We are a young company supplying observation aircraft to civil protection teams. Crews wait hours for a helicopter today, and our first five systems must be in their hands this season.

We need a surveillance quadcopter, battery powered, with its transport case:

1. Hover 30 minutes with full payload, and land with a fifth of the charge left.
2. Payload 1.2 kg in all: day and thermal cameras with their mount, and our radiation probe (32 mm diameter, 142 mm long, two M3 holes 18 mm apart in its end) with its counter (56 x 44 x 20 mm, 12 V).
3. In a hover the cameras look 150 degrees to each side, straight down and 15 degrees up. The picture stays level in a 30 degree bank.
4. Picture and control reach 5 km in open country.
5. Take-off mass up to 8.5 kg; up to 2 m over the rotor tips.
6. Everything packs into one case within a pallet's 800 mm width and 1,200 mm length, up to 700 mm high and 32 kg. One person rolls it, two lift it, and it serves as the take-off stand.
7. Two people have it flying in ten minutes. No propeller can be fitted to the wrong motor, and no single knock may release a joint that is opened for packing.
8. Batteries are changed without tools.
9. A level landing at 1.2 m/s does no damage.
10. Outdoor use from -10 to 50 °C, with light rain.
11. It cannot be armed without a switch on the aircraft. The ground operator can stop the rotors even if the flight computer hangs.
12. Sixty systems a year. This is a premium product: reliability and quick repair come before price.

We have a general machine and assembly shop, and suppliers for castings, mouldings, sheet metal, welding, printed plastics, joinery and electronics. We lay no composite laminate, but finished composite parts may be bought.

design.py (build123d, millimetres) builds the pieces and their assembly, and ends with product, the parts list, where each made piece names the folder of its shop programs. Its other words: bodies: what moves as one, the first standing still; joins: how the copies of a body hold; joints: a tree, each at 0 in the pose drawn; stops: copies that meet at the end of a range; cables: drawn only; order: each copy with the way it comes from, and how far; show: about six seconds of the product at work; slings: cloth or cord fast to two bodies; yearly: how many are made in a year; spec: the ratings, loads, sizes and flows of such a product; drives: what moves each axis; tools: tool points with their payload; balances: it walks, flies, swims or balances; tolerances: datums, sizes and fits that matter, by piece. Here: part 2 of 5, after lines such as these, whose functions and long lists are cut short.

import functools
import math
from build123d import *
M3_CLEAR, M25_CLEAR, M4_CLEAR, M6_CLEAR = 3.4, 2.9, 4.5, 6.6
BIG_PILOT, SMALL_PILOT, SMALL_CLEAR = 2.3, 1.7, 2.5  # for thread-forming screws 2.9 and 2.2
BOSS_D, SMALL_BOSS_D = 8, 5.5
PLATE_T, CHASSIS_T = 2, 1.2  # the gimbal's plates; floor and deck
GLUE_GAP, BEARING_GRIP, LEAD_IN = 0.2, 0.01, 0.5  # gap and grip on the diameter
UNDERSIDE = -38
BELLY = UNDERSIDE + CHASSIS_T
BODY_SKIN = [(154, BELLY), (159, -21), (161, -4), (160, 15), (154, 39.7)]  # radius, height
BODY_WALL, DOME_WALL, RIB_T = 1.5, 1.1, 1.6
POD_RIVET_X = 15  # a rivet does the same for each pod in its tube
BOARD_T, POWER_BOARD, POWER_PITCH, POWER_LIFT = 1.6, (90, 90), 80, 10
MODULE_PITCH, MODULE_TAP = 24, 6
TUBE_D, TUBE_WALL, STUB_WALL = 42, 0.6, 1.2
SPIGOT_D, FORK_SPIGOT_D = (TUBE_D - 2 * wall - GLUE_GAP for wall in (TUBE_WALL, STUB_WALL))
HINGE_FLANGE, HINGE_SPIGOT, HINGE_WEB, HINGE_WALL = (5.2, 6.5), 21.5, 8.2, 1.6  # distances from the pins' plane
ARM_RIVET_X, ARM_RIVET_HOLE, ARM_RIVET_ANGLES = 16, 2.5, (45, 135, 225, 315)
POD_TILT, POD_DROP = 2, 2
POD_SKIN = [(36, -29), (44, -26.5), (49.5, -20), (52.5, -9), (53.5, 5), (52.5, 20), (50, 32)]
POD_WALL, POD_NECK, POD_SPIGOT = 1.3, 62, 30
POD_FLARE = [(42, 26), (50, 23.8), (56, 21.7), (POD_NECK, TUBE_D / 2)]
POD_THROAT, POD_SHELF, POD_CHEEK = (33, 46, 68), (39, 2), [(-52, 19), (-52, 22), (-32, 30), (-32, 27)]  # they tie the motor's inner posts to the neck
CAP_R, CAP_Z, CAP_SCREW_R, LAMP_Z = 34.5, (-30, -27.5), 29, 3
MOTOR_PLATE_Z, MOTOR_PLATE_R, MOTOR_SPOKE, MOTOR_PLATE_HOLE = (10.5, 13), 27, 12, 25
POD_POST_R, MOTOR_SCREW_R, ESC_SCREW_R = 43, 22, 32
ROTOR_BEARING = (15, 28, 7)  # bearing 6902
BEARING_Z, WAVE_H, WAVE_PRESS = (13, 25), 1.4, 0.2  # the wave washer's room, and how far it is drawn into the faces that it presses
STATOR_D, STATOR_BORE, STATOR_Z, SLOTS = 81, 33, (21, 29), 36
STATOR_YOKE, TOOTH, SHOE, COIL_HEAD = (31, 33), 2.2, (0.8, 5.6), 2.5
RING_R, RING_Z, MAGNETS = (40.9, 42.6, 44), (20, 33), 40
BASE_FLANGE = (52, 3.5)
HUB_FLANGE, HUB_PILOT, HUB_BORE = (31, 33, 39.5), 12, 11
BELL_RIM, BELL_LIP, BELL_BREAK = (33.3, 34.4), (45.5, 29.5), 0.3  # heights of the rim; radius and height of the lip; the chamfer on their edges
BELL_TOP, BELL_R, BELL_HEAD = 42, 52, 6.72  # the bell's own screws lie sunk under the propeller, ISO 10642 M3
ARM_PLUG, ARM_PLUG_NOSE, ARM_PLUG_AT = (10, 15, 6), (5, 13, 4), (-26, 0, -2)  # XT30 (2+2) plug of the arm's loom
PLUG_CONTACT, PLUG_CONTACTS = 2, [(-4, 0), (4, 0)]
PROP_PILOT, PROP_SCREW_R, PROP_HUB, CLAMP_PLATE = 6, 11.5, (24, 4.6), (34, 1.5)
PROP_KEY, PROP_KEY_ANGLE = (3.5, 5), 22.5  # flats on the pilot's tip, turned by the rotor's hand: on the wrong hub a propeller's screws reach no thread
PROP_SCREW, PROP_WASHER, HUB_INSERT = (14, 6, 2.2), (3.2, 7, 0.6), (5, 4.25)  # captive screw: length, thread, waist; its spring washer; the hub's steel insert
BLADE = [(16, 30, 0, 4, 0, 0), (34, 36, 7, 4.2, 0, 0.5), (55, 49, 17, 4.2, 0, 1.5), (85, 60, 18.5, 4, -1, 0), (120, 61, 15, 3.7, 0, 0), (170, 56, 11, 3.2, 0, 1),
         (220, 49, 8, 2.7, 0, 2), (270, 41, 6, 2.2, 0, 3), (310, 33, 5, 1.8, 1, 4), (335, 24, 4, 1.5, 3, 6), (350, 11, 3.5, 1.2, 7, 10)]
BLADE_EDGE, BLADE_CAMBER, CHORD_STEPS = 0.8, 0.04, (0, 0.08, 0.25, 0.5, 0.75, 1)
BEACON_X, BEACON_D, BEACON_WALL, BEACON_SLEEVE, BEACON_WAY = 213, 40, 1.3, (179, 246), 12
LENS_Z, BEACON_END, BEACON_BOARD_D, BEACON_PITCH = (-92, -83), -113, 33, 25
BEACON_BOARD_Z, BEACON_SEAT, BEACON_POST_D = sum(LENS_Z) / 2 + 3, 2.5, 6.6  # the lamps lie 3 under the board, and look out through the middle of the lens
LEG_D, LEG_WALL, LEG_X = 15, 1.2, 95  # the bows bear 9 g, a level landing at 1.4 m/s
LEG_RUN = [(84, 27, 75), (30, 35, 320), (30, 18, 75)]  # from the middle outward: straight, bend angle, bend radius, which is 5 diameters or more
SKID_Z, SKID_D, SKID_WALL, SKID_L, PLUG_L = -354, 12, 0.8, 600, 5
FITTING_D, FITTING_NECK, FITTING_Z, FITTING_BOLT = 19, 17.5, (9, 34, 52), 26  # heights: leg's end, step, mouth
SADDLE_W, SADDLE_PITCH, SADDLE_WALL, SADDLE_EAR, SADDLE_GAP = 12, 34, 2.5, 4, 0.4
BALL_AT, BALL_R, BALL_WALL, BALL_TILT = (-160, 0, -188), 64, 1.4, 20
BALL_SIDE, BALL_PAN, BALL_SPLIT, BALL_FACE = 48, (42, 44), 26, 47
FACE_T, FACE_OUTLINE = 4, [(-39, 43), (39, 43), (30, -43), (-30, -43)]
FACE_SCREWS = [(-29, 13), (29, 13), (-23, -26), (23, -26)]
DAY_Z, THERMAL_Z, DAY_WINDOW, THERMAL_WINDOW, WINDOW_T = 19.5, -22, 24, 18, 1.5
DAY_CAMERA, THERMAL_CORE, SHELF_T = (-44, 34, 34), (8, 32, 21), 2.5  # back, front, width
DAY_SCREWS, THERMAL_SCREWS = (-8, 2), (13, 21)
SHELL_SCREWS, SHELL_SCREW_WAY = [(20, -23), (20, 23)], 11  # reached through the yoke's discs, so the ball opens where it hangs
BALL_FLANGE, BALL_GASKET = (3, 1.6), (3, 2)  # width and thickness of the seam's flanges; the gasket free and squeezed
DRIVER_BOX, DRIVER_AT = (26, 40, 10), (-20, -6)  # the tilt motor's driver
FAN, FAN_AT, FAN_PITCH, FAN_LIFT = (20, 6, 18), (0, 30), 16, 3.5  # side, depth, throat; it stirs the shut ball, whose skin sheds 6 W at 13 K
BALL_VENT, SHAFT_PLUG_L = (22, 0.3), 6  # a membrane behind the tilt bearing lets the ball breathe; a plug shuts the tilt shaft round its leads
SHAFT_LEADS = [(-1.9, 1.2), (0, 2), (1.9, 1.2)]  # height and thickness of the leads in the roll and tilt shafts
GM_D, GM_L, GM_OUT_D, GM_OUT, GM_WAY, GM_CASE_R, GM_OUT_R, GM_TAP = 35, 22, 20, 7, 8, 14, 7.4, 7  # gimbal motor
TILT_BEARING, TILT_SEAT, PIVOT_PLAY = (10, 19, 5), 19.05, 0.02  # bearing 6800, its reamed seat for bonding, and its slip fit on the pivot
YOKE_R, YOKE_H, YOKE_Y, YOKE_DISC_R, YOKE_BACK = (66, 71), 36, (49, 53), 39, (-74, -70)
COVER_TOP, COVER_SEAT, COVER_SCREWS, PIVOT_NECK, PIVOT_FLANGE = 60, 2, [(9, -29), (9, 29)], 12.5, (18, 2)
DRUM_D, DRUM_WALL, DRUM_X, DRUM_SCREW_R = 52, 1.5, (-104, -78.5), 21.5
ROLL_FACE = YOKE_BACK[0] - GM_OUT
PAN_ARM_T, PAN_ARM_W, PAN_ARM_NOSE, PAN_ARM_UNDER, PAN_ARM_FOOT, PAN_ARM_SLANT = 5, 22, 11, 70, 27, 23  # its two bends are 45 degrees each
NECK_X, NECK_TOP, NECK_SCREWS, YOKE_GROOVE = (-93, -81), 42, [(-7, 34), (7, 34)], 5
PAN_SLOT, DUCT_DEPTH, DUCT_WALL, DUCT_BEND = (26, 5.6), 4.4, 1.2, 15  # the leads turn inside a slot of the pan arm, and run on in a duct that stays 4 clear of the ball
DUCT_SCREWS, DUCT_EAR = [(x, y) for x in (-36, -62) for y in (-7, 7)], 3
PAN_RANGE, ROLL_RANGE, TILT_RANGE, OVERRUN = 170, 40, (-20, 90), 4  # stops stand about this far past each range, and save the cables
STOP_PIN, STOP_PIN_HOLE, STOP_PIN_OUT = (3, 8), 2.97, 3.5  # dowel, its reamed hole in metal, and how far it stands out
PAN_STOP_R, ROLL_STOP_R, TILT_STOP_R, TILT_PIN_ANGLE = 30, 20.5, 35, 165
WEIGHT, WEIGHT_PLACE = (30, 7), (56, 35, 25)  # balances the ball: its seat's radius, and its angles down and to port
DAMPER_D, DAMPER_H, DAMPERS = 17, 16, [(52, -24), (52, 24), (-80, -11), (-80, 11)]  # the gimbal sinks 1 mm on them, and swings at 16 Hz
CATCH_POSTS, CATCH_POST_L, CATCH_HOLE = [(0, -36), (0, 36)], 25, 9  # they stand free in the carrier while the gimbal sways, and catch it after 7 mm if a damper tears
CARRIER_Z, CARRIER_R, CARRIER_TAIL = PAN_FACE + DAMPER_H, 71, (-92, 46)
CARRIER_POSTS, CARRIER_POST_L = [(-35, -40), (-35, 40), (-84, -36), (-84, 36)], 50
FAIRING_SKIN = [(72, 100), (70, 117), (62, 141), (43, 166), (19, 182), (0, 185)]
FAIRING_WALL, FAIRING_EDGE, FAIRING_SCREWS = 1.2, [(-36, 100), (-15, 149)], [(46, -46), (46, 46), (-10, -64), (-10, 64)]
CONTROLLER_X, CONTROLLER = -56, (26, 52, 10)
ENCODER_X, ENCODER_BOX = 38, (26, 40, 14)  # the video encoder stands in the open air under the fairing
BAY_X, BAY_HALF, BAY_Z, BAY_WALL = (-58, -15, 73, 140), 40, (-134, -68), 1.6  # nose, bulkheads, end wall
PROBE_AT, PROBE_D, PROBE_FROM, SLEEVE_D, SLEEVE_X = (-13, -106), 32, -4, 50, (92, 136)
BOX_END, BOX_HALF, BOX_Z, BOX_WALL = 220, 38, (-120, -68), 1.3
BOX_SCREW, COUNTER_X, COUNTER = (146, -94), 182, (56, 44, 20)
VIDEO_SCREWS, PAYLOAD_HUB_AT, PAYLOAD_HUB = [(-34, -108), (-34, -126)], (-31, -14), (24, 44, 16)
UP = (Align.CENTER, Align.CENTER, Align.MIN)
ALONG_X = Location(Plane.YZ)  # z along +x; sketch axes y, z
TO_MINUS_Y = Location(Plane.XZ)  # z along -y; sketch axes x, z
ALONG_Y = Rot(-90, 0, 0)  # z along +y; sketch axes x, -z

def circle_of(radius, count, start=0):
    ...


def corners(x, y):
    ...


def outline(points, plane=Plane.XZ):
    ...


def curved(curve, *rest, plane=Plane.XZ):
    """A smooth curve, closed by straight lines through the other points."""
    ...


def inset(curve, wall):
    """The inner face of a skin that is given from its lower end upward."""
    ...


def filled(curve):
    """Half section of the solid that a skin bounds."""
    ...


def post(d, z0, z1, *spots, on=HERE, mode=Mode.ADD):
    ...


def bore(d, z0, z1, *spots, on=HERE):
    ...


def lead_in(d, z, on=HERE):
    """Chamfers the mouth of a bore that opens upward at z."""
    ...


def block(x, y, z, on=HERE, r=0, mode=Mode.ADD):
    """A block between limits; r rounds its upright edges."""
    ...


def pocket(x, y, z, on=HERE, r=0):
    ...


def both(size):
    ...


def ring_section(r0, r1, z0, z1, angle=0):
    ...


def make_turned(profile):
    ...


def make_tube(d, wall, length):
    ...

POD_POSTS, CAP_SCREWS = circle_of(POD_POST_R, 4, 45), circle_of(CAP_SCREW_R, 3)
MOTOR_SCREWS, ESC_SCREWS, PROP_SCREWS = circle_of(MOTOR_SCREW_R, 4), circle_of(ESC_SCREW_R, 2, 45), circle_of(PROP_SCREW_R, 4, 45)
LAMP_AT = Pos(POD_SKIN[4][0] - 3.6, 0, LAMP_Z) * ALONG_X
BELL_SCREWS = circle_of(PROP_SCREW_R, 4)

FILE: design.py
def make_pod():
    arm = Pos(0, 0, POD_DROP) * Rot(0, POD_TILT, 0) * Rot(0, 0, 180)  # x runs inward along the arm
    room = [(CAP_R - 3, CAP_Z[1] + 1.5), (41.5, CAP_Z[1] + 1.5), *inset(POD_SKIN, POD_WALL)[2:]]
    with BuildPart() as braces:
        for side in (-1, 1):
            extrude(outline([(x, side * y) for x, y in POD_CHEEK], Plane.XY.offset(POD_SKIN[0][1])), MOTOR_PLATE_Z[0] - 0.3 - POD_SKIN[0][1], dir=(0, 0, 1))
        revolve(ring_section(POD_SHELF[0], POD_NECK, MOTOR_PLATE_Z[0] - 0.3 - POD_SHELF[1], MOTOR_PLATE_Z[0] - 0.3, 135), Axis.Z, 90)
        post(SPIGOT_D, POD_THROAT[1], POD_NECK, on=arm * ALONG_X)
        revolve(filled(inset(POD_SKIN[1:], POD_WALL / 2)), Axis.Z, mode=Mode.INTERSECT)
    with BuildPart() as pod:
        revolve(filled(POD_SKIN), Axis.Z)
        revolve(curved(POD_FLARE, (POD_NECK, 0), (POD_FLARE[0][0], 0), plane=Plane(arm)), Axis(arm.position, Plane(arm).x_dir))
        post(SPIGOT_D, POD_NECK, POD_NECK + POD_SPIGOT, on=arm * ALONG_X)  # bonded into the tube
        chamfer(pod.faces().sort_by(Axis.X)[0].edges(), LEAD_IN)
        revolve(curved(room[1:], (0, room[-1][1]), (0, room[0][1])), Axis.Z, mode=Mode.SUBTRACT)
        add(braces.part)
        bore(POD_THROAT[0], POD_THROAT[1] - 0.5, POD_THROAT[2], on=arm * ALONG_X)
        bore(SPIGOT_D - 2 * HINGE_WALL, POD_THROAT[2], POD_NECK + POD_SPIGOT, on=arm * ALONG_X)
        bore(ARM_RIVET_HOLE, -TUBE_D / 2, 0, (POD_NECK + POD_RIVET_X, 0), on=arm)
        bore(2 * room[0][0], CAP_Z[0], 0)
        for k in range(3):  # lugs for the cap
            block((CAP_SCREW_R, CAP_R + 2), both(SMALL_BOSS_D), (CAP_Z[1], CAP_Z[1] + 3), Rot(0, 0, 120 * k))
        post(SMALL_BOSS_D, CAP_Z[1], CAP_Z[1] + 6, *CAP_SCREWS)
        bore(SMALL_PILOT, CAP_Z[1], CAP_Z[1] + 6, *CAP_SCREWS)
        bore(2 * CAP_R + 0.5, CAP_Z[0], CAP_Z[1])
        for k in range(4):  # gussets under the motor plate
            gusset = outline([(POD_POST_R, MOTOR_PLATE_Z[0]), (52.6, MOTOR_PLATE_Z[0]), (52.6, 0), (51.2, -12), (POD_POST_R, 1)], Plane.XZ.rotated((0, 0, 45 + 90 * k)))
            extrude(gusset, 2, both=True)
        post(BOSS_D - 1, 1, MOTOR_PLATE_Z[0], *POD_POSTS)
        bore(BIG_PILOT, 1, MOTOR_PLATE_Z[0], *POD_POSTS)
        post(6, 0, 3, on=LAMP_AT)
        bore(3.1, 0, 6, on=LAMP_AT)
    return pod.part


def make_pod_cap():
    with BuildPart() as cap:
        revolve(outline([(0, CAP_Z[0]), (CAP_R - 1.5, CAP_Z[0]), (CAP_R, CAP_Z[0] + 1), (CAP_R, CAP_Z[1]), (25, CAP_Z[1]), (25, CAP_Z[0] + 1.4), (0, CAP_Z[0] + 1.4)]), Axis.Z)
        for k in range(-3, 4):  # cooling and drain slots
            reach = math.sqrt(23.5**2 - (6.5 * abs(k)) ** 2)
            pocket((6.5 * k - 1.6, 6.5 * k + 1.6), (2 - reach, reach - 2), CAP_Z, r=1.5)
        bore(SMALL_CLEAR, *CAP_Z, *CAP_SCREWS)
        bore(4.8, CAP_Z[0], CAP_Z[0] + 1, *CAP_SCREWS)
    return cap.part


def make_motor_plate():
    with BuildPart() as plate:
        with BuildSketch() as star:
            Circle(MOTOR_PLATE_R)
            for angle in (45, 135):
                SlotOverall(2 * POD_POST_R + 10, MOTOR_SPOKE, rotation=angle)
            fillet([v for v in star.vertices() if math.hypot(v.X, v.Y) < MOTOR_PLATE_R + 1], 4)
            Circle(MOTOR_PLATE_HOLE / 2, mode=Mode.SUBTRACT)
            with Locations(*POD_POSTS, *MOTOR_SCREWS, *circle_of(ESC_SCREW_R, 4, 45)):
                Circle(M3_CLEAR / 2, mode=Mode.SUBTRACT)
        extrude(amount=MOTOR_PLATE_Z[1] - MOTOR_PLATE_Z[0])
    return plate.part


SEAT_R, SHOULDER_R = ROTOR_BEARING[1] / 2, 12
SHOULDER_Z, BASE_TOP = (BEARING_Z[0] + ROTOR_BEARING[2], BEARING_Z[1] - WAVE_H), BEARING_Z[1] + ROTOR_BEARING[2]
MOTOR_BASE_PROFILE = [(SHOULDER_R, SHOULDER_Z[0]), (SEAT_R, SHOULDER_Z[0]), (SEAT_R, BEARING_Z[0] + 0.4), (SEAT_R + 0.4, BEARING_Z[0]), (BASE_FLANGE[0] / 2, BEARING_Z[0]),
                      (BASE_FLANGE[0] / 2, BEARING_Z[0] + BASE_FLANGE[1]), (18, BEARING_Z[0] + BASE_FLANGE[1]), (18, STATOR_Z[0]), (STATOR_BORE / 2 - 0.02, STATOR_Z[0]),
                      (STATOR_BORE / 2 - 0.02, BASE_TOP - 0.5), (STATOR_BORE / 2 - 0.52, BASE_TOP), (SEAT_R + 0.4, BASE_TOP), (SEAT_R, BASE_TOP - 0.4), (SEAT_R, SHOULDER_Z[1]), (SHOULDER_R, SHOULDER_Z[1])]
JOURNAL_R, CIRCLIP_Z = (ROTOR_BEARING[0] + BEARING_GRIP) / 2, BEARING_Z[0] - 1
KEY_Z = BELL_TOP + PROP_HUB[1] - 0.5
PILOT_TOP, SPACER_RING = BELL_TOP + PROP_HUB[1] + PROP_KEY[1], (ROTOR_BEARING[0] + 0.1, 18, BEARING_Z[1] - SHOULDER_Z[0])
ROTOR_HUB_PROFILE = [(0, BASE_TOP), (HUB_BORE / 2, BASE_TOP), (HUB_BORE / 2, 10), (JOURNAL_R - 0.5, 10), (JOURNAL_R, 10.5),
                     (JOURNAL_R, CIRCLIP_Z), (7.15, CIRCLIP_Z), (7.15, CIRCLIP_Z + 1.1), (JOURNAL_R, CIRCLIP_Z + 1.1),  # groove for circlip DIN 471 15 x 1
                     (JOURNAL_R, BASE_TOP), (8.8, BASE_TOP), (8.8, HUB_FLANGE[1]), (HUB_FLANGE[0] / 2, HUB_FLANGE[1]), (HUB_FLANGE[0] / 2, HUB_FLANGE[2]),
                     (HUB_PILOT / 2 - 0.01, HUB_FLANGE[2]), (HUB_PILOT / 2 - 0.01, BELL_TOP - 0.5), (HUB_PILOT / 2 - 0.31, BELL_TOP - 0.2), (PROP_PILOT / 2 - 0.04, BELL_TOP - 0.2),
                     (PROP_PILOT / 2 - 0.04, PILOT_TOP - 0.5), (PROP_PILOT / 2 - 0.54, PILOT_TOP), (0, PILOT_TOP)]
BELL_PROFILE = [(HUB_PILOT / 2, BELL_TOP), (HUB_PILOT / 2, HUB_FLANGE[2]), (22.5, HUB_FLANGE[2]), (42.8, 35.6), (42.8, RING_Z[1]), (RING_R[2] + 0.02, RING_Z[1]), (RING_R[2] + 0.02, BELL_LIP[1] + 0.4),
                (RING_R[2] + 0.42, BELL_LIP[1]), (BELL_LIP[0] - BELL_BREAK, BELL_LIP[1]), (BELL_LIP[0], BELL_LIP[1] + BELL_BREAK), (BELL_LIP[0], BELL_RIM[0]),
                (BELL_R - BELL_BREAK, BELL_RIM[0]), (BELL_R, BELL_RIM[0] + BELL_BREAK), (BELL_R, BELL_RIM[1] - BELL_BREAK), (BELL_R - BELL_BREAK, BELL_RIM[1]),
                (48, 35.8), (22, 40.8), (CLAMP_PLATE[0] / 2 + 1.2, 40.8), (CLAMP_PLATE[0] / 2, BELL_TOP)]


def make_motor_base():
    with BuildPart() as base:
        revolve(outline(MOTOR_BASE_PROFILE), Axis.Z)
        bore(3, BEARING_Z[0], BEARING_Z[0] + BASE_FLANGE[1], *MOTOR_SCREWS)
    return base.part


def make_rotor_hub(hand):
    with BuildPart() as hub:
        revolve(outline(ROTOR_HUB_PROFILE), Axis.Z)
        bore(3, *HUB_FLANGE[1:], *BELL_SCREWS)
        bore(HUB_INSERT[0], *HUB_FLANGE[1:], *PROP_SCREWS)
        for side in (0, 180):
            pocket(both(2 * PROP_PILOT), (PROP_KEY[0] / 2, PROP_PILOT), (KEY_Z, PILOT_TOP), Rot(0, 0, side + hand * PROP_KEY_ANGLE))
    return hub.part


def make_rotor_hub_ccw():
    return make_rotor_hub(1)


def make_rotor_hub_cw():
    return make_rotor_hub(-1)


def make_bearing_spacer():
    """Lies between the inner rings, so that the hub is pressed home through them and not through the balls"""
    return make_ring(*SPACER_RING[:2], 0, SPACER_RING[2])


def make_rotor_bell():
    with BuildPart() as bell:
        revolve(outline(BELL_PROFILE), Axis.Z)
        bore(M3_CLEAR, HUB_FLANGE[2], BELL_TOP, *PROP_SCREWS, *BELL_SCREWS)
        sunk = (BELL_HEAD + 0.2 - M3_CLEAR) / 2
        with Locations(*[(x, y, BELL_TOP - sunk) for x, y in BELL_SCREWS]):
            Cone(M3_CLEAR / 2, M3_CLEAR / 2 + sunk, sunk, align=UP, mode=Mode.SUBTRACT)
    return bell.part


def make_stator():
    """Laminated teeth and yoke on a thin aluminium spider"""
    tips, (inner, outer) = STATOR_D / 2, STATOR_YOKE
    with BuildPart() as stator:
        with BuildSketch(Plane.XY.offset(STATOR_Z[0])):
            Circle(tips)
            with PolarLocations(tips, SLOTS, 180 / SLOTS):
                Rectangle(4 * SHOE[0], 2 * math.pi * tips / SLOTS - SHOE[1], mode=Mode.SUBTRACT)
            Circle(tips - SHOE[0], mode=Mode.SUBTRACT)
            with PolarLocations((inner + tips) / 2, SLOTS):
                Rectangle(tips - inner - SHOE[0], TOOTH)
            Circle(outer)
            Circle(inner, mode=Mode.SUBTRACT)
            for angle in (0, 60, 120):
                Rectangle(inner + outer, 2, rotation=angle)
            Circle(STATOR_BORE / 2 + 1.2)
            Circle(STATOR_BORE / 2, mode=Mode.SUBTRACT)
        extrude(amount=STATOR_Z[1] - STATOR_Z[0])
    return stator.part


def make_windings():
    """The coils' heads on both faces of the stack, joined through the slots"""
    outer = STATOR_YOKE[1]
    with BuildPart() as coils:
        for z in (STATOR_Z[0] - COIL_HEAD, STATOR_Z[1]):
            with BuildSketch(Plane.XY.offset(z)):
                Circle(outer + 2)
                with PolarLocations(outer + 3.5, SLOTS):
                    Rectangle(5, 4.4)
                Circle(outer, mode=Mode.SUBTRACT)
            extrude(amount=COIL_HEAD)
        with BuildSketch(Plane.XY.offset(STATOR_Z[0])):
            with PolarLocations(outer + 1, 6, 180 / SLOTS):
                Rectangle(1.2, 1.2)
        extrude(amount=STATOR_Z[1] - STATOR_Z[0])
    return coils.part


def make_magnet_ring():
    with BuildPart() as ring:
        revolve(ring_section(RING_R[1], RING_R[2], *RING_Z), Axis.Z)
        with BuildSketch(Plane.XY.offset(STATOR_Z[0] - 0.5)):
            with PolarLocations(RING_R[0] + 1, MAGNETS):
                Rectangle(2, 5.2)
        extrude(amount=STATOR_Z[1] - STATOR_Z[0] + 1)
    return ring.part


def make_speed_controller():
    along = Rot(0, 0, 45)
    with BuildPart() as esc:
        block(both(46), both(26), (-8, 4), along, 2)
        for y in range(-9, 10, 6):
            pocket(both(50), (y - 1.8, y + 1.8), (-8, -4), along)
        block(both(2 * ESC_SCREW_R), both(6), (2, 4), along)
        post(6, 2, MOTOR_PLATE_Z[0], *ESC_SCREWS)
        bore(3, 4.5, MOTOR_PLATE_Z[0], *ESC_SCREWS)
        block((0, 18), both(ARM_PLUG[1] + 2), both(ARM_PLUG[2] + 2), Pos(*ARM_PLUG_AT))  # keyed socket, facing the arm
        pocket((0, ARM_PLUG_NOSE[0] + 0.5), both(ARM_PLUG_NOSE[1] + 0.2), both(ARM_PLUG_NOSE[2] + 0.2), Pos(*ARM_PLUG_AT))
        block((0, ARM_PLUG_NOSE[0] + 0.5), (1, 2), (1, ARM_PLUG_NOSE[2] / 2 + 0.1), Pos(*ARM_PLUG_AT))
        post(PLUG_CONTACT, 0.5, ARM_PLUG_NOSE[0] + 0.5, *PLUG_CONTACTS, on=Pos(*ARM_PLUG_AT) * ALONG_X)
    return esc.part


def make_arm_plug():
    with BuildPart() as plug:
        block((-ARM_PLUG[0], 0), both(ARM_PLUG[1]), both(ARM_PLUG[2]))
        block((0, ARM_PLUG_NOSE[0]), both(ARM_PLUG_NOSE[1]), both(ARM_PLUG_NOSE[2]))
        pocket((0, ARM_PLUG_NOSE[0]), (0.9, 2.1), (0.9, ARM_PLUG_NOSE[2]))  # key
        bore(PLUG_CONTACT, 0, ARM_PLUG_NOSE[0], *PLUG_CONTACTS, on=ALONG_X)
    return plug.part


def blade_point(row, s, side):
    """A point of a blade section: s runs from the leading to the trailing edge; side is 1 above, -1 below, 0 on the camber line."""
    r, chord, pitch, thick, sweep_back, rise = row
    lens = 2.6 * math.sqrt(s) * (1 - s)
    camber = BLADE_CAMBER * chord * min(1, (r - BLADE[0][0]) / 40) * 4 * s * (1 - s)
    ahead, pitch = (0.5 - s) * chord, math.radians(pitch)
    return Vector(r, ahead * math.cos(pitch) - sweep_back, ahead * math.sin(pitch) + rise + camber + side * (BLADE_EDGE + (thick - BLADE_EDGE) * lens) / 2)


def blade_section(row):
    upper, lower = ([blade_point(row, s, side) for s in CHORD_STEPS] for side in (1, -1))
    return Face(Wire([Edge.make_spline(upper, parameters=list(CHORD_STEPS)), Edge.make_line(upper[-1], lower[-1]),
                      Edge.make_spline(lower, parameters=list(CHORD_STEPS)), Edge.make_line(lower[0], upper[0])]))


PROP_HUB_PROFILE = [(0, -PROP_HUB[1] / 2), (PROP_HUB[0] - 0.5, -PROP_HUB[1] / 2), (PROP_HUB[0], -BLADE_EDGE / 2), (PROP_HUB[0] - 0.5, PROP_HUB[1] / 2), (0, PROP_HUB[1] / 2)]


def make_propeller(hand):
    with BuildPart() as blade:
        loft([blade_section(row) for row in BLADE])
    with BuildPart() as propeller:
        revolve(outline(PROP_HUB_PROFILE), Axis.Z)
        with PolarLocations(0, 2):
            add(blade.part)
        if hand < 0:
            mirror(about=Plane.XZ, mode=Mode.REPLACE)
        bore(PROP_PILOT, *both(2 * PROP_HUB[1]))
        bore(M3_CLEAR, *both(2 * PROP_HUB[1]), *PROP_SCREWS)
    return propeller.part


def make_propeller_ccw():
    return make_propeller(1)


def make_propeller_cw():
    return make_propeller(-1)


def make_clamp_plate():
    """Bonded to its propeller, with one face up for each hand; the screws' waists stay in its tapped holes."""
    with BuildPart() as plate:
        with BuildSketch():
            Circle(CLAMP_PLATE[0] / 2)
            RectangleRounded(PROP_PILOT + 0.5, PROP_KEY[0] + 0.4, 0.5, rotation=PROP_KEY_ANGLE, mode=Mode.SUBTRACT)
            with Locations(*PROP_SCREWS):
                Circle(3 / 2, mode=Mode.SUBTRACT)
        extrude(amount=CLAMP_PLATE[1])
    return plate.part


# ======================================================================== Beacon

BEACON_SCREWS, BEACON_BORE = [(x, 0) for x in both(BEACON_PITCH)], BEACON_D - 2 * BEACON_WALL
BEACON_LENS_PROFILE = [(BEACON_BORE / 2 - 1.6, LENS_Z[0] - 2.5), (BEACON_BORE / 2 - 0.1, LENS_Z[0] - 2.5), (BEACON_BORE / 2 - 0.1, LENS_Z[0]), (BEACON_D / 2, LENS_Z[0]),
                       (BEACON_D / 2, LENS_Z[1]), (BEACON_BORE / 2 - 0.1, LENS_Z[1]), (BEACON_BORE / 2 - 0.1, LENS_Z[1] + 2.5), (BEACON_BORE / 2 - 1.6, LENS_Z[1] + 2.5)]


def make_beacon_housing():
    sleeve = [x - BEACON_X for x in BEACON_SLEEVE]
    with BuildPart() as housing:
        for z, long in ((-10, 62), (-22, 52), (-30, 43), (-42, BEACON_D + 0.2)):
            with BuildSketch(Plane.XY.offset(z)):
                Ellipse(long / 2, BEACON_D / 2 - 0.3 * (z > -20) - 0.05)
        loft()
        post(BEACON_D, LENS_Z[1], -41)
        post(TUBE_D + GLUE_GAP + 2.2, *sleeve, on=ALONG_X)
        bore(BEACON_BORE, LENS_Z[1], -24)
        bore(BEACON_WAY, -25, 0)
        bore(TUBE_D + GLUE_GAP, sleeve[0] - 1, sleeve[1] + 1, on=ALONG_X)
        for x, _ in BEACON_SCREWS:
            block(sorted((x, math.copysign(BEACON_BORE / 2 + 0.3, x))), both(2), (LENS_Z[1] + 3, BEACON_BOARD_Z + 12))
        post(SMALL_BOSS_D, BEACON_BOARD_Z + BOARD_T, BEACON_BOARD_Z + 12, *BEACON_SCREWS)
        bore(SMALL_PILOT, BEACON_BOARD_Z, BEACON_BOARD_Z + 12, *BEACON_SCREWS)
    return housing.part


def make_beacon_board():
    with BuildPart() as board:
        with BuildSketch():
            Circle(BEACON_BOARD_D / 2)
            with Locations(*BEACON_SCREWS):
                Circle(1.35, mode=Mode.SUBTRACT)
        extrude(amount=BOARD_T)
    return board.part


def make_beacon_lens():
    return make_turned(BEACON_LENS_PROFILE)


def make_beacon_cap():
    straight, depth = LENS_Z[0] - 3, LENS_Z[0] - 3 - BEACON_END
    with BuildPart() as cap:
        with BuildSketch(Plane.XZ):
            for wall, mode in ((0, Mode.ADD), (BEACON_WALL, Mode.SUBTRACT)):
                with BuildLine():
                    EllipticalCenterArc((0, straight), BEACON_D / 2 - wall, depth - wall, start_angle=270, arc_size=90)
                    Polyline((BEACON_D / 2 - wall, straight), (BEACON_D / 2 - wall, LENS_Z[0] - 0.3), (0, LENS_Z[0] - 0.3), (0, BEACON_END + wall))
                make_face(mode=mode)
        revolve(axis=Axis.Z)
        with BuildPart(mode=Mode.PRIVATE) as posts:  # the board's two screws hold the cap
            with BuildSketch(Plane.XZ):
                with BuildLine():
                    EllipticalCenterArc((0, straight), BEACON_D / 2 - 0.5, depth - 0.5, start_angle=270, arc_size=90)
                    Polyline((BEACON_D / 2 - 0.5, straight), (BEACON_D / 2 - 0.5, BEACON_BOARD_Z), (0, BEACON_BOARD_Z), (0, BEACON_END + 0.5))
                make_face()
            revolve(axis=Axis.Z)
            post(BEACON_POST_D, BEACON_END, BEACON_BOARD_Z, *BEACON_SCREWS, mode=Mode.INTERSECT)
        add(posts.part)
        bore(SMALL_CLEAR, BEACON_END, BEACON_BOARD_Z, *BEACON_SCREWS)
        bore(4.6, BEACON_END, BEACON_BOARD_Z - BEACON_SEAT, *BEACON_SCREWS)
    return cap.part


# ======================================================================== Landing gear

LEG_TOP, LEG_SLOPE = UNDERSIDE - LEG_D / 2, sum(bend for _, bend, _ in LEG_RUN)


def leg_knots():
    """Ends of the straights and bends of half a leg bow, as (y, z)."""
    y, z, slope, knots = 0, LEG_TOP, 0, []
    for straight, bend, radius in LEG_RUN:
        y, z = y + straight * math.cos(slope), z - straight * math.sin(slope)
        start, after = (y, z), slope + math.radians(bend)
        y, z, slope = y + radius * (math.sin(after) - math.sin(slope)), z - radius * (math.cos(slope) - math.cos(after)), after
        knots.append((start, (y, z), radius))
    return knots


LEG_KNEE = leg_knots()[-1][1]
LEG_SHIN = (LEG_KNEE[1] - SKID_Z) / math.sin(math.radians(LEG_SLOPE))
SKID_Y = LEG_KNEE[0] + LEG_SHIN * math.cos(math.radians(LEG_SLOPE))
FITTING_AT = Pos(0, SKID_Y, SKID_Z) * Rot(90 - LEG_SLOPE, 0, 0)  # z up the leg, x along the skid
LEG_END = (FITTING_AT * Pos(0, 0, FITTING_Z[0])).position


def make_leg_bow():
    """A left and a right leg are one tube."""
    with BuildPart() as half:
        with BuildLine(Plane.YZ) as path:
            last = (0, LEG_TOP)
            for start, end, radius in leg_knots():
                Line(last, start)
                RadiusArc(start, end, radius)
                last = end
            Line(last, (LEG_END.Y, LEG_END.Z))
        with BuildSketch(Plane.XZ):
            with Locations((0, LEG_TOP)):
                Circle(LEG_D / 2)
                Circle(LEG_D / 2 - LEG_WALL, mode=Mode.SUBTRACT)
        sweep(path=path.wire())
        bore(M3_CLEAR, *both(2 * LEG_D), on=FITTING_AT * Pos(0, 0, FITTING_BOLT) * ALONG_X)
        mirror(about=Plane.XZ)
    return half.part


def make_leg_saddle():
    r, wide, ear = LEG_D / 2, SADDLE_PITCH / 2 + 5, LEG_D / 2 - SADDLE_GAP
    with BuildPart() as saddle:
        with BuildSketch() as side:
            with BuildLine():
                Polyline((-r, 0), (-r, ear), (-wide, ear), (-wide, ear - SADDLE_EAR), (-r - SADDLE_WALL, ear - SADDLE_EAR), (-r - SADDLE_WALL, 0))
                ThreePointArc((-r - SADDLE_WALL, 0), (0, -r - SADDLE_WALL), (r + SADDLE_WALL, 0))
                Polyline((r + SADDLE_WALL, 0), (r + SADDLE_WALL, ear - SADDLE_EAR), (wide, ear - SADDLE_EAR), (wide, ear), (r, ear), (r, 0))
                ThreePointArc((r, 0), (0, -r), (-r, 0))
            make_face()
            fillet([v for v in side.vertices() if abs(abs(v.X) - r - SADDLE_WALL) < 0.01 and v.Y > 1], 3)
        extrude(amount=SADDLE_W / 2, both=True)
        bore(M3_CLEAR, 0, r, *[(x, 0) for x in both(SADDLE_PITCH)], on=ALONG_Y)
    return saddle.part


def make_skid_fitting():
    r, neck, seat = FITTING_D / 2, FITTING_NECK / 2, LEG_D / 2 + 0.05
    with BuildPart() as fitting:
        with BuildSketch(Plane.XZ):
            with BuildLine():
                RadiusArc((0, -r), (r, 0), -r)
                Polyline((r, 0), (r, FITTING_Z[1]), (neck, FITTING_Z[1] + 1.5), (neck, FITTING_Z[2]), (seat + 0.4, FITTING_Z[2]), (seat, FITTING_Z[2] - 0.4), (seat, FITTING_Z[0]), (0, FITTING_Z[0]), (0, -r))
            make_face()
        revolve(axis=Axis.Z)
        bore(SKID_D + 0.1, -2 * r, 2 * r, on=ALONG_X)
        bore(M3_CLEAR, -2 * r, 2 * r, (0, FITTING_BOLT), on=ALONG_X)
    return fitting.part


def make_skid():
    return make_tube(SKID_D, SKID_WALL, SKID_L)


def make_skid_plug():
    stem = SKID_D / 2 - SKID_WALL
    return make_turned([(0, -12), (stem - 0.6, -12), (stem + 0.15, -10), (stem + 0.15, -2), (stem, -1.5), (stem, 0), (SKID_D / 2, 0), (SKID_D / 2, PLUG_L - 2), (SKID_D / 2 - 2, PLUG_L), (0, PLUG_L)])


# ======================================================================== Gimbal

GM_CASE_SCREWS, GM_OUT_SCREWS = circle_of(GM_CASE_R, 4, 45), circle_of(GM_OUT_R, 4, 45)
DRUM_SCREWS = circle_of(DRUM_SCREW_R, 3, 30)
DRIVER_SCREWS = [(DRIVER_AT[0], DRIVER_AT[1] + z) for z in both(MODULE_PITCH)]
ENCODER_SCREWS = [(ENCODER_X, y) for y in both(MODULE_PITCH)]
FAN_HOLES = corners(FAN_PITCH, FAN_PITCH)
FAN_SCREWS = [(FAN_AT[0] + x, FAN_AT[1] + z) for x, z in FAN_HOLES[:2]]
CONTROLLER_SCREWS = [(CONTROLLER_X, y) for y in both(MODULE_PITCH)]
WEIGHT_AT = Rot(0, 0, -WEIGHT_PLACE[2]) * Rot(0, 90 - WEIGHT_PLACE[1], 0) * Pos(0, 0, -WEIGHT_PLACE[0])
(TILT_PIN,) = circle_of(TILT_STOP_R, 1, -TILT_PIN_ANGLE)
TILT_STOPS = [circle_of(TILT_STOP_R, 1, -TILT_PIN_ANGLE - end - side * (OVERRUN + 6.5))[0] for end, side in zip(TILT_RANGE, (-1, 1))]

ROLL_STOPS = [circle_of(ROLL_STOP_R, 1, 180 + side * (ROLL_RANGE + OVERRUN + 18))[0] for side in (-1, 1)]


def make_gimbal_motor_case():
    """Stator, bearings and encoder reader; the mounting face is z = 0."""
    with BuildPart() as case:
        r, seat, shaft = GM_D / 2, GM_OUT_D / 2 + 0.05, GM_WAY / 2 + 1.55
        revolve(outline([(seat, 0), (r, 0), (r, -9), (r - 0.6, -9), (r - 0.6, -10), (r, -10), (r, 1 - GM_L), (r - 1, -GM_L), (shaft, -GM_L), (shaft, -12.1), (seat + 1.5, -12.1), (seat + 1.5, -7.9), (seat, -7.9)]), Axis.Z)
        bore(2.5, -GM_TAP, 0, *GM_CASE_SCREWS)
    return case.part


def make_gimbal_motor_rotor():
    """Magnet rotor on a hollow shaft, with the output flange."""
    with BuildPart() as rotor:
        r, shaft = GM_OUT_D / 2, GM_WAY / 2 + 1.5
        revolve(outline([(GM_WAY / 2, GM_OUT), (r - 0.4, GM_OUT), (r, GM_OUT - 0.4), (r, -8), (r + 1.2, -8), (r + 1.2, -12), (shaft, -12), (shaft, -GM_L), (GM_WAY / 2, -GM_L)]), Axis.Z)
        bore(2.5, GM_OUT - GM_TAP, GM_OUT, *GM_OUT_SCREWS)
    return rotor.part


def make_damper(d, high):
    with BuildPart() as damper:
        r = d / 2
        with BuildSketch(Plane.XZ):
            with BuildLine():
                Polyline((r - 2.5, high - 2), (r - 1.5, high - 2), (r - 1.5, high), (0, high), (0, 0), (r - 1.5, 0), (r - 1.5, 2), (r - 2.5, 2))
                ThreePointArc((r - 2.5, 2), (r, high / 2), (r - 2.5, high - 2))
            make_face()
        revolve(axis=Axis.Z)
        bore(3, 0, MODULE_TAP)
        bore(3, high - MODULE_TAP, high)
    return damper.part


def make_carrier():
    with BuildPart() as carrier:
        with BuildSketch() as plan:
            Circle(CARRIER_R)
            with Locations((CARRIER_TAIL[0] / 2, 0)):
                RectangleRounded(-CARRIER_TAIL[0], 2 * CARRIER_TAIL[1], 8)
            fillet([v for v in plan.vertices() if abs(math.hypot(v.X, v.Y) - CARRIER_R) < 0.01 and v.X < 0 and abs(v.Y) > 1], 10)
            Circle(GM_D / 2 + 5, mode=Mode.SUBTRACT)
            with Locations((14, -51), (14, 51)):
                RectangleRounded(36, 14, 6, mode=Mode.SUBTRACT)
            with Locations(*CATCH_POSTS):
                Circle(CATCH_HOLE / 2, mode=Mode.SUBTRACT)
            with Locations(*DAMPERS, *CARRIER_POSTS, *FAIRING_SCREWS, *CONTROLLER_SCREWS, *ENCODER_SCREWS):
                Circle(M3_CLEAR / 2, mode=Mode.SUBTRACT)
        extrude(amount=PLATE_T)
    return carrier.part


def make_damped_plate():
    with BuildPart() as plate:
        with BuildSketch() as plan:
            Circle(GM_D / 2 + 4)
            for x, y in DAMPERS[:2]:
                with Locations(Pos(x / 2, y / 2) * Rot(0, 0, math.degrees(math.atan2(y, x)))):
                    SlotCenterToCenter(math.hypot(x, y), 14)
            with Locations((DAMPERS[2][0] / 2, 0)):
                Rectangle(-DAMPERS[2][0], 18)
            with Locations((DAMPERS[2][0], 0)):
                SlotCenterToCenter(2 * DAMPERS[3][1], 14, rotation=90)
            with Locations((PAN_STOP_R / 2, 0)):
                SlotCenterToCenter(PAN_STOP_R, 10)
            SlotCenterToCenter(2 * CATCH_POSTS[1][1], 10, rotation=90)
            with Locations((PAN_STOP_R, 0)):
                Circle(STOP_PIN_HOLE / 2, mode=Mode.SUBTRACT)
            Circle(GM_OUT_D / 2 + 0.25, mode=Mode.SUBTRACT)
            with Locations(*DAMPERS, *CATCH_POSTS):
                Circle(M3_CLEAR / 2, mode=Mode.SUBTRACT)
            with Locations(*GM_CASE_SCREWS):
                Circle(M25_CLEAR / 2, mode=Mode.SUBTRACT)
        extrude(amount=PLATE_T)
    return plate.part


def make_fairing():
    foot, body_at = FAIRING_SKIN[0][1], Pos(BALL_AT[0], 0, -BALL_AT[2])
    with BuildPart() as hull:
        revolve(filled([(r + 0.6, z - (CHASSIS_T + 0.6) * (z == BELLY)) for r, z in BODY_SKIN]), Axis.Z)
    with BuildPart() as fairing:
        revolve(filled(FAIRING_SKIN), Axis.Z)
        revolve(filled(inset(FAIRING_SKIN, FAIRING_WALL)), Axis.Z, mode=Mode.SUBTRACT)
        add(body_at * hull.part, mode=Mode.SUBTRACT)
        (x0, z0), (x1, z1) = FAIRING_EDGE
        extrude(outline([(x0, z0), (x1, z1), (x1, z1 + 5), (-2 * CARRIER_R, z1 + 5), (-2 * CARRIER_R, z0)]), 2 * CARRIER_R, both=True, mode=Mode.SUBTRACT)
        for x, y in FAIRING_SCREWS:
            block((math.hypot(x, y), CARRIER_R), both(3), (foot, foot + 8), Rot(0, 0, math.degrees(math.atan2(y, x))))
        post(BOSS_D - 1, foot, foot + 8.5, *FAIRING_SCREWS)
        bore(BIG_PILOT, foot, foot + 8.5, *FAIRING_SCREWS)
    return fairing.part


PAN_ARM_INSIDE = [(PAN_ARM_NOSE, PAN_ARM_UNDER), (NECK_X[0] + PAN_ARM_SLANT, PAN_ARM_UNDER), (NECK_X[0], PAN_ARM_UNDER - PAN_ARM_SLANT), (NECK_X[0], PAN_ARM_FOOT)]


def pan_slot():
    with BuildSketch() as slot:
        with Locations(((PAN_SLOT[1] / 2 - PAN_SLOT[0]) / 2, 0)):
            SlotOverall(PAN_SLOT[0] + PAN_SLOT[1] / 2, PAN_SLOT[1])
    return slot.sketch


def make_pan_arm():
    t, mitre = PAN_ARM_T, PAN_ARM_T * math.tan(math.radians(45 / 2))
    outside = [(x + dx, y + dy) for (x, y), (dx, dy) in zip(PAN_ARM_INSIDE, ((0, t), (-mitre, t), (-t, mitre), (-t, 0)))]
    with BuildPart() as arm:
        with BuildSketch():
            with BuildLine():
                FilletPolyline(*PAN_ARM_INSIDE, radius=t)
                FilletPolyline(*outside, radius=2 * t)
                Line(PAN_ARM_INSIDE[0], outside[0])
                Line(PAN_ARM_INSIDE[-1], outside[-1])
            make_face()
        extrude(amount=PAN_ARM_W / 2, both=True)
        bore(M25_CLEAR, PAN_ARM_UNDER, PAN_ARM_UNDER + t, *GM_OUT_SCREWS, on=ALONG_Y)
        with BuildSketch(Plane(ALONG_Y * Pos(0, 0, PAN_ARM_UNDER))):
            add(pan_slot())
        extrude(amount=t, mode=Mode.SUBTRACT)
        bore(2.5, PAN_ARM_UNDER, PAN_ARM_UNDER + t, *DUCT_SCREWS, on=ALONG_Y)
        bore(STOP_PIN_HOLE, PAN_ARM_UNDER, PAN_ARM_UNDER + t, (-PAN_STOP_R, 0), on=ALONG_Y)
        bore(M3_CLEAR, NECK_X[0] - t, NECK_X[0], *[(z, y) for y, z in NECK_SCREWS], on=ALONG_X)
    return arm.part


def duct_floor(depth):
    """The line that lies so far under the pan arm, from the pole to the drum's neck; it rises to the arm over the ball."""
    mitre, upright = depth * math.tan(math.radians(45 / 2)), NECK_X[1] - 2.5 + depth - DUCT_DEPTH
    knee = PAN_ARM_INSIDE[1][0] + mitre
    return [(-GM_OUT_R - 1, PAN_ARM_UNDER + DUCT_DEPTH - 0.5 - depth), (2 - PAN_SLOT[0], PAN_ARM_UNDER - depth), (knee, PAN_ARM_UNDER - depth),
            (upright, PAN_ARM_UNDER - depth - knee + upright), (upright, NECK_TOP + 0.3)]


def make_cable_duct():
    inner, outer = duct_floor(DUCT_DEPTH), duct_floor(DUCT_DEPTH + DUCT_WALL)
    with BuildPart() as duct:
        with BuildSketch(Plane.XZ) as side:
            with BuildLine():
                Polyline((outer[0][0], PAN_ARM_UNDER), *outer, (NECK_X[0], outer[-1][1]))
                FilletPolyline((NECK_X[0], outer[-1][1]), *PAN_ARM_INSIDE[2:0:-1], (outer[0][0], PAN_ARM_UNDER), radius=PAN_ARM_T + 3)
            make_face()
            fillet([side.vertices().sort_by_distance((*knee, 0))[0] for knee in outer[2:4]], DUCT_BEND - DUCT_WALL)
        extrude(amount=PAN_SLOT[1] / 2 + DUCT_WALL, both=True)
        for x in {x for x, _ in DUCT_SCREWS}:
            block((x - 3.5, x + 3.5), both(PAN_ARM_W - 1), (PAN_ARM_UNDER - DUCT_EAR, PAN_ARM_UNDER), r=3)
        block((outer[0][0], PAN_SLOT[1] / 2 + 1), both(PAN_SLOT[1] - 0.6), (outer[0][1], inner[0][1]))  # a tongue between the motor's screws shuts the slot
        with BuildSketch(Plane.XZ) as channel:
            Polygon((inner[0][0], 2 * PAN_ARM_UNDER), (2 * NECK_X[0], inner[-1][1]), *inner[::-1], align=None)
            fillet([channel.vertices().sort_by_distance((*knee, 0))[0] for knee in inner[2:4]], DUCT_BEND)
        extrude(amount=PAN_SLOT[1] / 2, both=True, mode=Mode.SUBTRACT)
        bore(M25_CLEAR, PAN_ARM_UNDER - DUCT_EAR, PAN_ARM_UNDER, *DUCT_SCREWS)
    return duct.part


def make_roll_drum():
    with BuildPart() as drum:
        r = DRUM_D / 2
        block(NECK_X, both(PAN_ARM_W), (r - 6, NECK_TOP))
        revolve(outline([(DRUM_X[0], 0), (DRUM_X[0], r), (DRUM_X[1] - 2, r), (DRUM_X[1], r - 2), (DRUM_X[1], 0)], Plane.XY), Axis.X)
        bore(DRUM_D - 2 * DRUM_WALL, DRUM_X[0], ROLL_FACE, on=ALONG_X)
        for y, z in DRUM_SCREWS:
            block((DRUM_SCREW_R, r - 0.8), both(3), (DRUM_X[0], DRUM_X[0] + 7), ALONG_X * Rot(0, 0, math.degrees(math.atan2(z, y))))
        post(SMALL_BOSS_D, DRUM_X[0], DRUM_X[0] + 7, *DRUM_SCREWS, on=ALONG_X)
        bore(SMALL_PILOT, DRUM_X[0], DRUM_X[0] + 7, *DRUM_SCREWS, on=ALONG_X)
        post(6, DRUM_X[1], YOKE_BACK[0] - 0.5, *ROLL_STOPS, on=ALONG_X)
        bore(GM_OUT_D + 0.5, ROLL_FACE, DRUM_X[1], on=ALONG_X)
        bore(M25_CLEAR, ROLL_FACE, DRUM_X[1], *GM_CASE_SCREWS, on=ALONG_X)
        bore(BIG_PILOT, NECK_X[0], NECK_X[1] - 1.5, *NECK_SCREWS, on=ALONG_X)
        bore(GM_WAY, r - 3, NECK_TOP, (sum(NECK_X) / 2, 0))  # cable way
    return drum.part


def make_drum_cover():
    r = DRUM_D / 2
    with BuildPart() as cover:
        revolve(outline([(r - DRUM_WALL, 0), (r, 0), (r, 3.5), (r - 6, 8.5), (0, 8.5), (0, 7.2), (r - 6.6, 7.2), (r - DRUM_WALL, 2.9)]), Axis.Z)
        post(6.8, 0, 5.5, *DRUM_SCREWS)
        bore(SMALL_CLEAR, 0, 2, *DRUM_SCREWS)
        bore(4.6, 2, 9, *DRUM_SCREWS)
    return cover.part


def make_yoke():
    inner, outer = YOKE_R
    with BuildPart() as yoke:
        Sphere(outer, rotation=(0, 90, 0))
        Sphere(inner, rotation=(0, 90, 0), mode=Mode.SUBTRACT)
        block((-2 * outer, -YOKE_DISC_R + 4), both(2 * YOKE_Y[1]), both(YOKE_H), mode=Mode.INTERSECT)
        for side in (ALONG_Y, TO_MINUS_Y):
            post(2 * YOKE_DISC_R, *YOKE_Y, on=side)
            block((-43, 0), both(YOKE_H), YOKE_Y, side)
            post(SMALL_BOSS_D, YOKE_Y[0] - 0.5, YOKE_Y[1], *COVER_SCREWS, on=side)
            bore(SMALL_PILOT, YOKE_Y[0] - 0.5, YOKE_Y[1], *COVER_SCREWS, on=side)
            bore(SHELL_SCREW_WAY, *YOKE_Y, *SHELL_SCREWS, *[(-x, z) for x, z in SHELL_SCREWS], on=side)
        post(GM_OUT_D + 10, YOKE_BACK[0], -inner - 1, on=ALONG_X)
        post(7, DRUM_X[1] + 0.7, -inner, (-ROLL_STOP_R, 0), on=ALONG_X)  # meets the drum's stops
        bore(STOP_PIN[0] + GLUE_GAP / 2, *YOKE_Y, TILT_PIN, on=ALONG_Y)
        bore(GM_OUT_D, YOKE_BACK[1], -inner + 4, on=ALONG_X)
        for face, (z0, z1) in ((ALONG_X, YOKE_BACK), (TO_MINUS_Y, YOKE_Y)):
            bore(M25_CLEAR, z0, z1, *GM_OUT_SCREWS, on=face)
            bore(GM_WAY, z0, z1, on=face)
        bore(PIVOT_NECK + 0.1, *YOKE_Y, on=ALONG_Y)
        revolve(ring_section(inner - 1, inner + 2.4, *both(YOKE_GROOVE), 180), Axis.Z, 50, mode=Mode.SUBTRACT)  # cable groove
        pocket((-43, -24), both(YOKE_GROOVE), (YOKE_Y[0] - 1, YOKE_Y[1] - 1.2), TO_MINUS_Y)
        pocket((-36, -20), both(YOKE_GROOVE + 2), YOKE_Y, TO_MINUS_Y)
    return yoke.part


def make_side_cover(centre_screw):
    r, rise = YOKE_DISC_R, COVER_TOP - YOKE_Y[1]
    with BuildPart() as cover:
        revolve(outline([(r - 1.3, 0), (r, 0), (r, 2.4), (r - 5, rise - 1.4), (10, rise), (0, rise), (0, rise - 1.2), (10, rise - 1.2), (r - 5.5, rise - 2.6), (r - 1.3, 1.8)]), Axis.Z)
        post(7, 0, rise - 2, *COVER_SCREWS)
        bore(SMALL_CLEAR, 0, COVER_SEAT, *COVER_SCREWS)
        bore(4.6, COVER_SEAT, rise, *COVER_SCREWS)
        if centre_screw:
            post(9, PIVOT_FLANGE[1], rise)
            bore(M25_CLEAR, 0, rise)
            bore(5.2, rise - 1.5, rise)
    return cover.part


def make_pivot_cover():
    return make_side_cover(True)


def make_cable_cover():
    return make_side_cover(False)


PIVOT_R, PIVOT_TOP = (TILT_BEARING[0] - PIVOT_PLAY) / 2, YOKE_Y[1] + PIVOT_FLANGE[1]
PIVOT_PROFILE = [(0, BALL_SIDE - TILT_BEARING[2]), (TILT_BEARING[0] / 2 - 0.4, BALL_SIDE - TILT_BEARING[2]), (PIVOT_R, BALL_SIDE - TILT_BEARING[2] + 0.4), (PIVOT_R, BALL_SIDE),
                 (PIVOT_NECK / 2 - 0.3, BALL_SIDE), (PIVOT_NECK / 2, BALL_SIDE + 0.3), (PIVOT_NECK / 2, YOKE_Y[1]), (PIVOT_FLANGE[0] / 2, YOKE_Y[1]), (PIVOT_FLANGE[0] / 2, PIVOT_TOP), (0, PIVOT_TOP)]


def make_tilt_pivot():
    with BuildPart() as pivot:
        revolve(outline(PIVOT_PROFILE), Axis.Z)
        bore(2.5, PIVOT_PROFILE[0][1], PIVOT_TOP)
    return pivot.part


@functools.cache
def ball_skin():
    """The hollow ball with a sunk, flat wall on each side."""
    inner = BALL_R - BALL_WALL
    with BuildPart() as ball:
        with BuildSketch():
            Circle(BALL_R)
            Circle(inner, mode=Mode.SUBTRACT)
            with Locations((0, -sum(BALL_PAN) / 2), (0, sum(BALL_PAN) / 2)):
                Rectangle(2 * math.sqrt(inner**2 - BALL_PAN[0] ** 2), BALL_PAN[1] - BALL_PAN[0])
            Rectangle(BALL_R, 2 * BALL_SIDE, align=(Align.MAX, Align.CENTER), mode=Mode.INTERSECT)
        revolve(axis=Axis.Y)
    return ball.part


SEAM_X = [BALL_SPLIT + side for side in both(BALL_GASKET[1])]
SEAM_ROOM = math.sqrt((BALL_R - BALL_WALL) ** 2 - SEAM_X[1] ** 2)
SEAM_TAB_Y = BALL_PAN[0] - BALL_FLANGE[0] - 0.3


def seam_band(outer, inner):
    """The band between two insets from the shells' inside, at their seam."""
    with BuildSketch() as band:
        for inset_by, mode in ((outer, Mode.ADD), (inner, Mode.SUBTRACT)):
            with BuildSketch(mode=mode):
                Circle(SEAM_ROOM - inset_by)
                Rectangle(2 * (BALL_PAN[0] - inset_by), 2 * BALL_R, mode=Mode.INTERSECT)
    return band.sketch


def seam_flange(x0, x1):
    with BuildPart() as flange:
        with BuildSketch(Plane.YZ.offset(x0)):
            add(seam_band(-1.9, BALL_FLANGE[0]))
        extrude(amount=x1 - x0)
        Sphere(BALL_R - BALL_WALL / 2, rotation=(0, 90, 0), mode=Mode.INTERSECT)
    return flange.part


def make_ball_gasket():
    with BuildPart() as gasket:
        with BuildSketch():
            add(seam_band(0.1, BALL_FLANGE[0]))
        extrude(amount=BALL_GASKET[0])
    return gasket.part


def make_shaft_plug():
    with BuildPart() as plug:
        post(GM_WAY, 0, SHAFT_PLUG_L)
        for z, d in SHAFT_LEADS:
            bore(d, 0, SHAFT_PLUG_L, (0, z))
        pocket(both(0.1), (-GM_WAY, SHAFT_LEADS[-1][0]), (0, SHAFT_PLUG_L))
    return plug.part


def make_rear_shell():
    flange = seam_flange(SEAM_X[0] - BALL_FLANGE[1], SEAM_X[0])
    with BuildPart() as shell:
        add(ball_skin())
        pocket((BALL_SPLIT - 0.15, BALL_R + 1), both(3 * BALL_R), both(3 * BALL_R))
        add(flange)
        for side in (ALONG_Y, TO_MINUS_Y):
            post(BOSS_D - 1, SEAM_TAB_Y + 0.1, BALL_PAN[0] + 1, *SHELL_SCREWS, on=side)
        post(4.4, BALL_PAN[0] - FAN_LIFT, BALL_PAN[0] + 1, *FAN_SCREWS, on=TO_MINUS_Y)
        post(TILT_BEARING[1] + 5, BALL_PAN[0], BALL_SIDE, on=ALONG_Y)
        bore(BALL_VENT[0] + 0.6, BALL_PAN[0], BALL_PAN[0] + BALL_VENT[1], on=ALONG_Y)
        bore(TILT_SEAT, BALL_SIDE - TILT_BEARING[2], BALL_SIDE, on=ALONG_Y)
        lead_in(TILT_SEAT, BALL_SIDE, ALONG_Y)
        bore(TILT_BEARING[1] - 3, 0, BALL_SIDE, on=ALONG_Y)
        post(5, BALL_PAN[0], BALL_SIDE - 0.2, *TILT_STOPS, on=ALONG_Y)
        post(BOSS_D, -6.5, 0, on=WEIGHT_AT)
        bore(BIG_PILOT, -6.5, 0, on=WEIGHT_AT)
        bore(GM_OUT_D + 0.5, 0, BALL_SIDE, on=TO_MINUS_Y)
        bore(M25_CLEAR, 0, BALL_SIDE, *GM_CASE_SCREWS, on=TO_MINUS_Y)
        bore(SMALL_CLEAR, -BALL_SIDE, BALL_SIDE, *SHELL_SCREWS, on=TO_MINUS_Y)
        bore(M3_CLEAR, -BALL_SIDE, 0, *DRIVER_SCREWS, on=TO_MINUS_Y)
        bore(SMALL_CLEAR, BALL_PAN[0] - FAN_LIFT, BALL_PAN[1], *FAN_SCREWS, on=TO_MINUS_Y)
    return shell.part


def make_fan():
    """Frame, struts and impeller as one; it blows from z = 0 downward"""
    side, deep, throat = FAN
    with BuildPart() as fan:
        block(both(side), both(side), (-deep, 0), r=1.5)
        bore(throat, -deep, 0)
        post(throat / 2, -deep, -0.5)
        for angle in (0, 60, 120):
            block(both(throat + 0.5), both(0.6), (-deep, 1 - deep), Rot(0, 0, angle))
        bore(SMALL_PILOT, -deep, 0, *FAN_HOLES)
    return fan.part


DAY_FLOOR, THERMAL_FLOOR = DAY_Z - DAY_CAMERA[2] / 2, THERMAL_Z - THERMAL_CORE[2] / 2


def make_front_shell():
    wall = BALL_FACE - BALL_WALL
    flange, lip = seam_flange(SEAM_X[1], SEAM_X[1] + BALL_FLANGE[1]), BALL_FLANGE[0] + 0.3
    with BuildPart() as shell:
        add(ball_skin())
        block((BALL_SPLIT + 0.15, BALL_FACE), both(3 * BALL_R), both(3 * BALL_R), mode=Mode.INTERSECT)
        post(2 * math.sqrt(BALL_R**2 - BALL_FACE**2) - 0.2, wall, BALL_FACE, on=ALONG_X)
        add(flange)
        for inside_by, x in ((lip, SEAM_X[0] - BALL_FLANGE[1]), (lip - 1, SEAM_X[1])):  # a lip enters the rear flange, and keeps the gasket in
            with BuildSketch(Plane.YZ.offset(x)):
                add(seam_band(inside_by, lip + 1.2))
            extrude(amount=SEAM_X[1] + BALL_FLANGE[1] - x)
        for x, z in SHELL_SCREWS:  # tabs
            for side in (ALONG_Y, TO_MINUS_Y):
                block((x - 4, SEAM_X[1] + BALL_FLANGE[1]), (z - 3.5, z + 3.5), (SEAM_TAB_Y - 5, SEAM_TAB_Y), side)
        bore(SMALL_PILOT, -BALL_SIDE, BALL_SIDE, *SHELL_SCREWS, on=TO_MINUS_Y)
        block((DAY_SCREWS[0] - 5, wall + 0.5), both(26), (DAY_FLOOR - SHELF_T, DAY_FLOOR))  # camera shelves
        for y in both(26 - RIB_T):
            extrude(outline([(DAY_SCREWS[0], DAY_FLOOR - 1), (wall + 0.5, DAY_FLOOR - 1), (wall + 0.5, THERMAL_FLOOR - SHELF_T), (BALL_SPLIT, THERMAL_FLOOR - SHELF_T), (12, -10)], Plane.XZ.offset(y)), RIB_T / 2, both=True)
        block((THERMAL_CORE[0], wall + 0.5), both(26), (THERMAL_FLOOR - SHELF_T, THERMAL_FLOOR))
        bore(M25_CLEAR, DAY_FLOOR - SHELF_T, DAY_FLOOR, *[(x, 0) for x in DAY_SCREWS])
        bore(M25_CLEAR, THERMAL_FLOOR - SHELF_T, THERMAL_FLOOR, *[(x, 0) for x in THERMAL_SCREWS])
        post(SMALL_BOSS_D, BALL_FACE - 6.5, BALL_FACE, *FACE_SCREWS, on=ALONG_X)
        bore(SMALL_PILOT, BALL_FACE - 6.5, BALL_FACE, *FACE_SCREWS, on=ALONG_X)
        bore(DAY_WINDOW + 4.6, wall, BALL_FACE, (0, DAY_Z), on=ALONG_X)
        bore(THERMAL_WINDOW + 0.6, wall, BALL_FACE, (0, THERMAL_Z), on=ALONG_X)
    return shell.part


WINDOW_X = BALL_FACE + 1.5


def make_face_plate():
    front = BALL_FACE + FACE_T
    with BuildPart() as plate:
        with BuildSketch(Plane.YZ.offset(BALL_FACE)) as pear:
            with BuildLine():
                Polyline(*FACE_OUTLINE, close=True)
            make_face()
            top, bottom = pear.vertices().group_by(Axis.Y)[::-1]
            fillet(top, 33)
            fillet([v for v in pear.vertices() if v.Y < FACE_OUTLINE[2][1] + 1], 25)
        extrude(amount=FACE_T)
        chamfer(plate.faces().sort_by(Axis.X)[-1].edges(), 1.2)
        post(DAY_WINDOW + 10, front, front + 1.5, (0, DAY_Z), on=ALONG_X)
        for d, z in ((DAY_WINDOW, DAY_Z), (THERMAL_WINDOW, THERMAL_Z)):
            bore(d + GLUE_GAP, WINDOW_X, front + 2, (0, z), on=ALONG_X)
            bore(d - 4, BALL_FACE, front, (0, z), on=ALONG_X)
        bore(SMALL_CLEAR, BALL_FACE, front, *FACE_SCREWS, on=ALONG_X)
    return plate.part


def make_disc(d, thick):
    with BuildPart() as disc:
        post(d, 0, thick)
    return disc.part


def make_camera(size, lens, screws):
    """A camera block looking along x, with two M2.5 holes underneath"""
    back, front, wide = size
    with BuildPart() as camera:
        block(both(wide), both(wide), (back, front), ALONG_X, 2)
        post(lens, front, BALL_FACE - 0.5, on=ALONG_X)
        bore(lens - 5, BALL_FACE - 2, BALL_FACE, on=ALONG_X)
        pocket((back, back + 2), both(12), both(4))  # socket
        bore(2.5, -wide / 2, GM_TAP - wide / 2, *[(x, 0) for x in screws])
    return camera.part


# ======================================================================== Equipment bay

PROBE_END = BAY_X[3] - BAY_WALL
PROBE_SCREWS = [(PROBE_AT[0] + y, PROBE_AT[1]) for y in both(18)]
PAYLOAD_HUB_SCREWS = [(PAYLOAD_HUB_AT[0], PAYLOAD_HUB_AT[1] + y) for y in both(MODULE_PITCH)]
COUNTER_SCREWS = [(COUNTER_X + x, 0) for x in both(MODULE_PITCH)]
BOX_ROOM = (both(2 * (BOX_HALF - BOX_WALL)), (BOX_Z[0] + BOX_WALL, BOX_Z[1] - BOX_WALL))
BOX_SHELF = BOX_Z[0] + 5
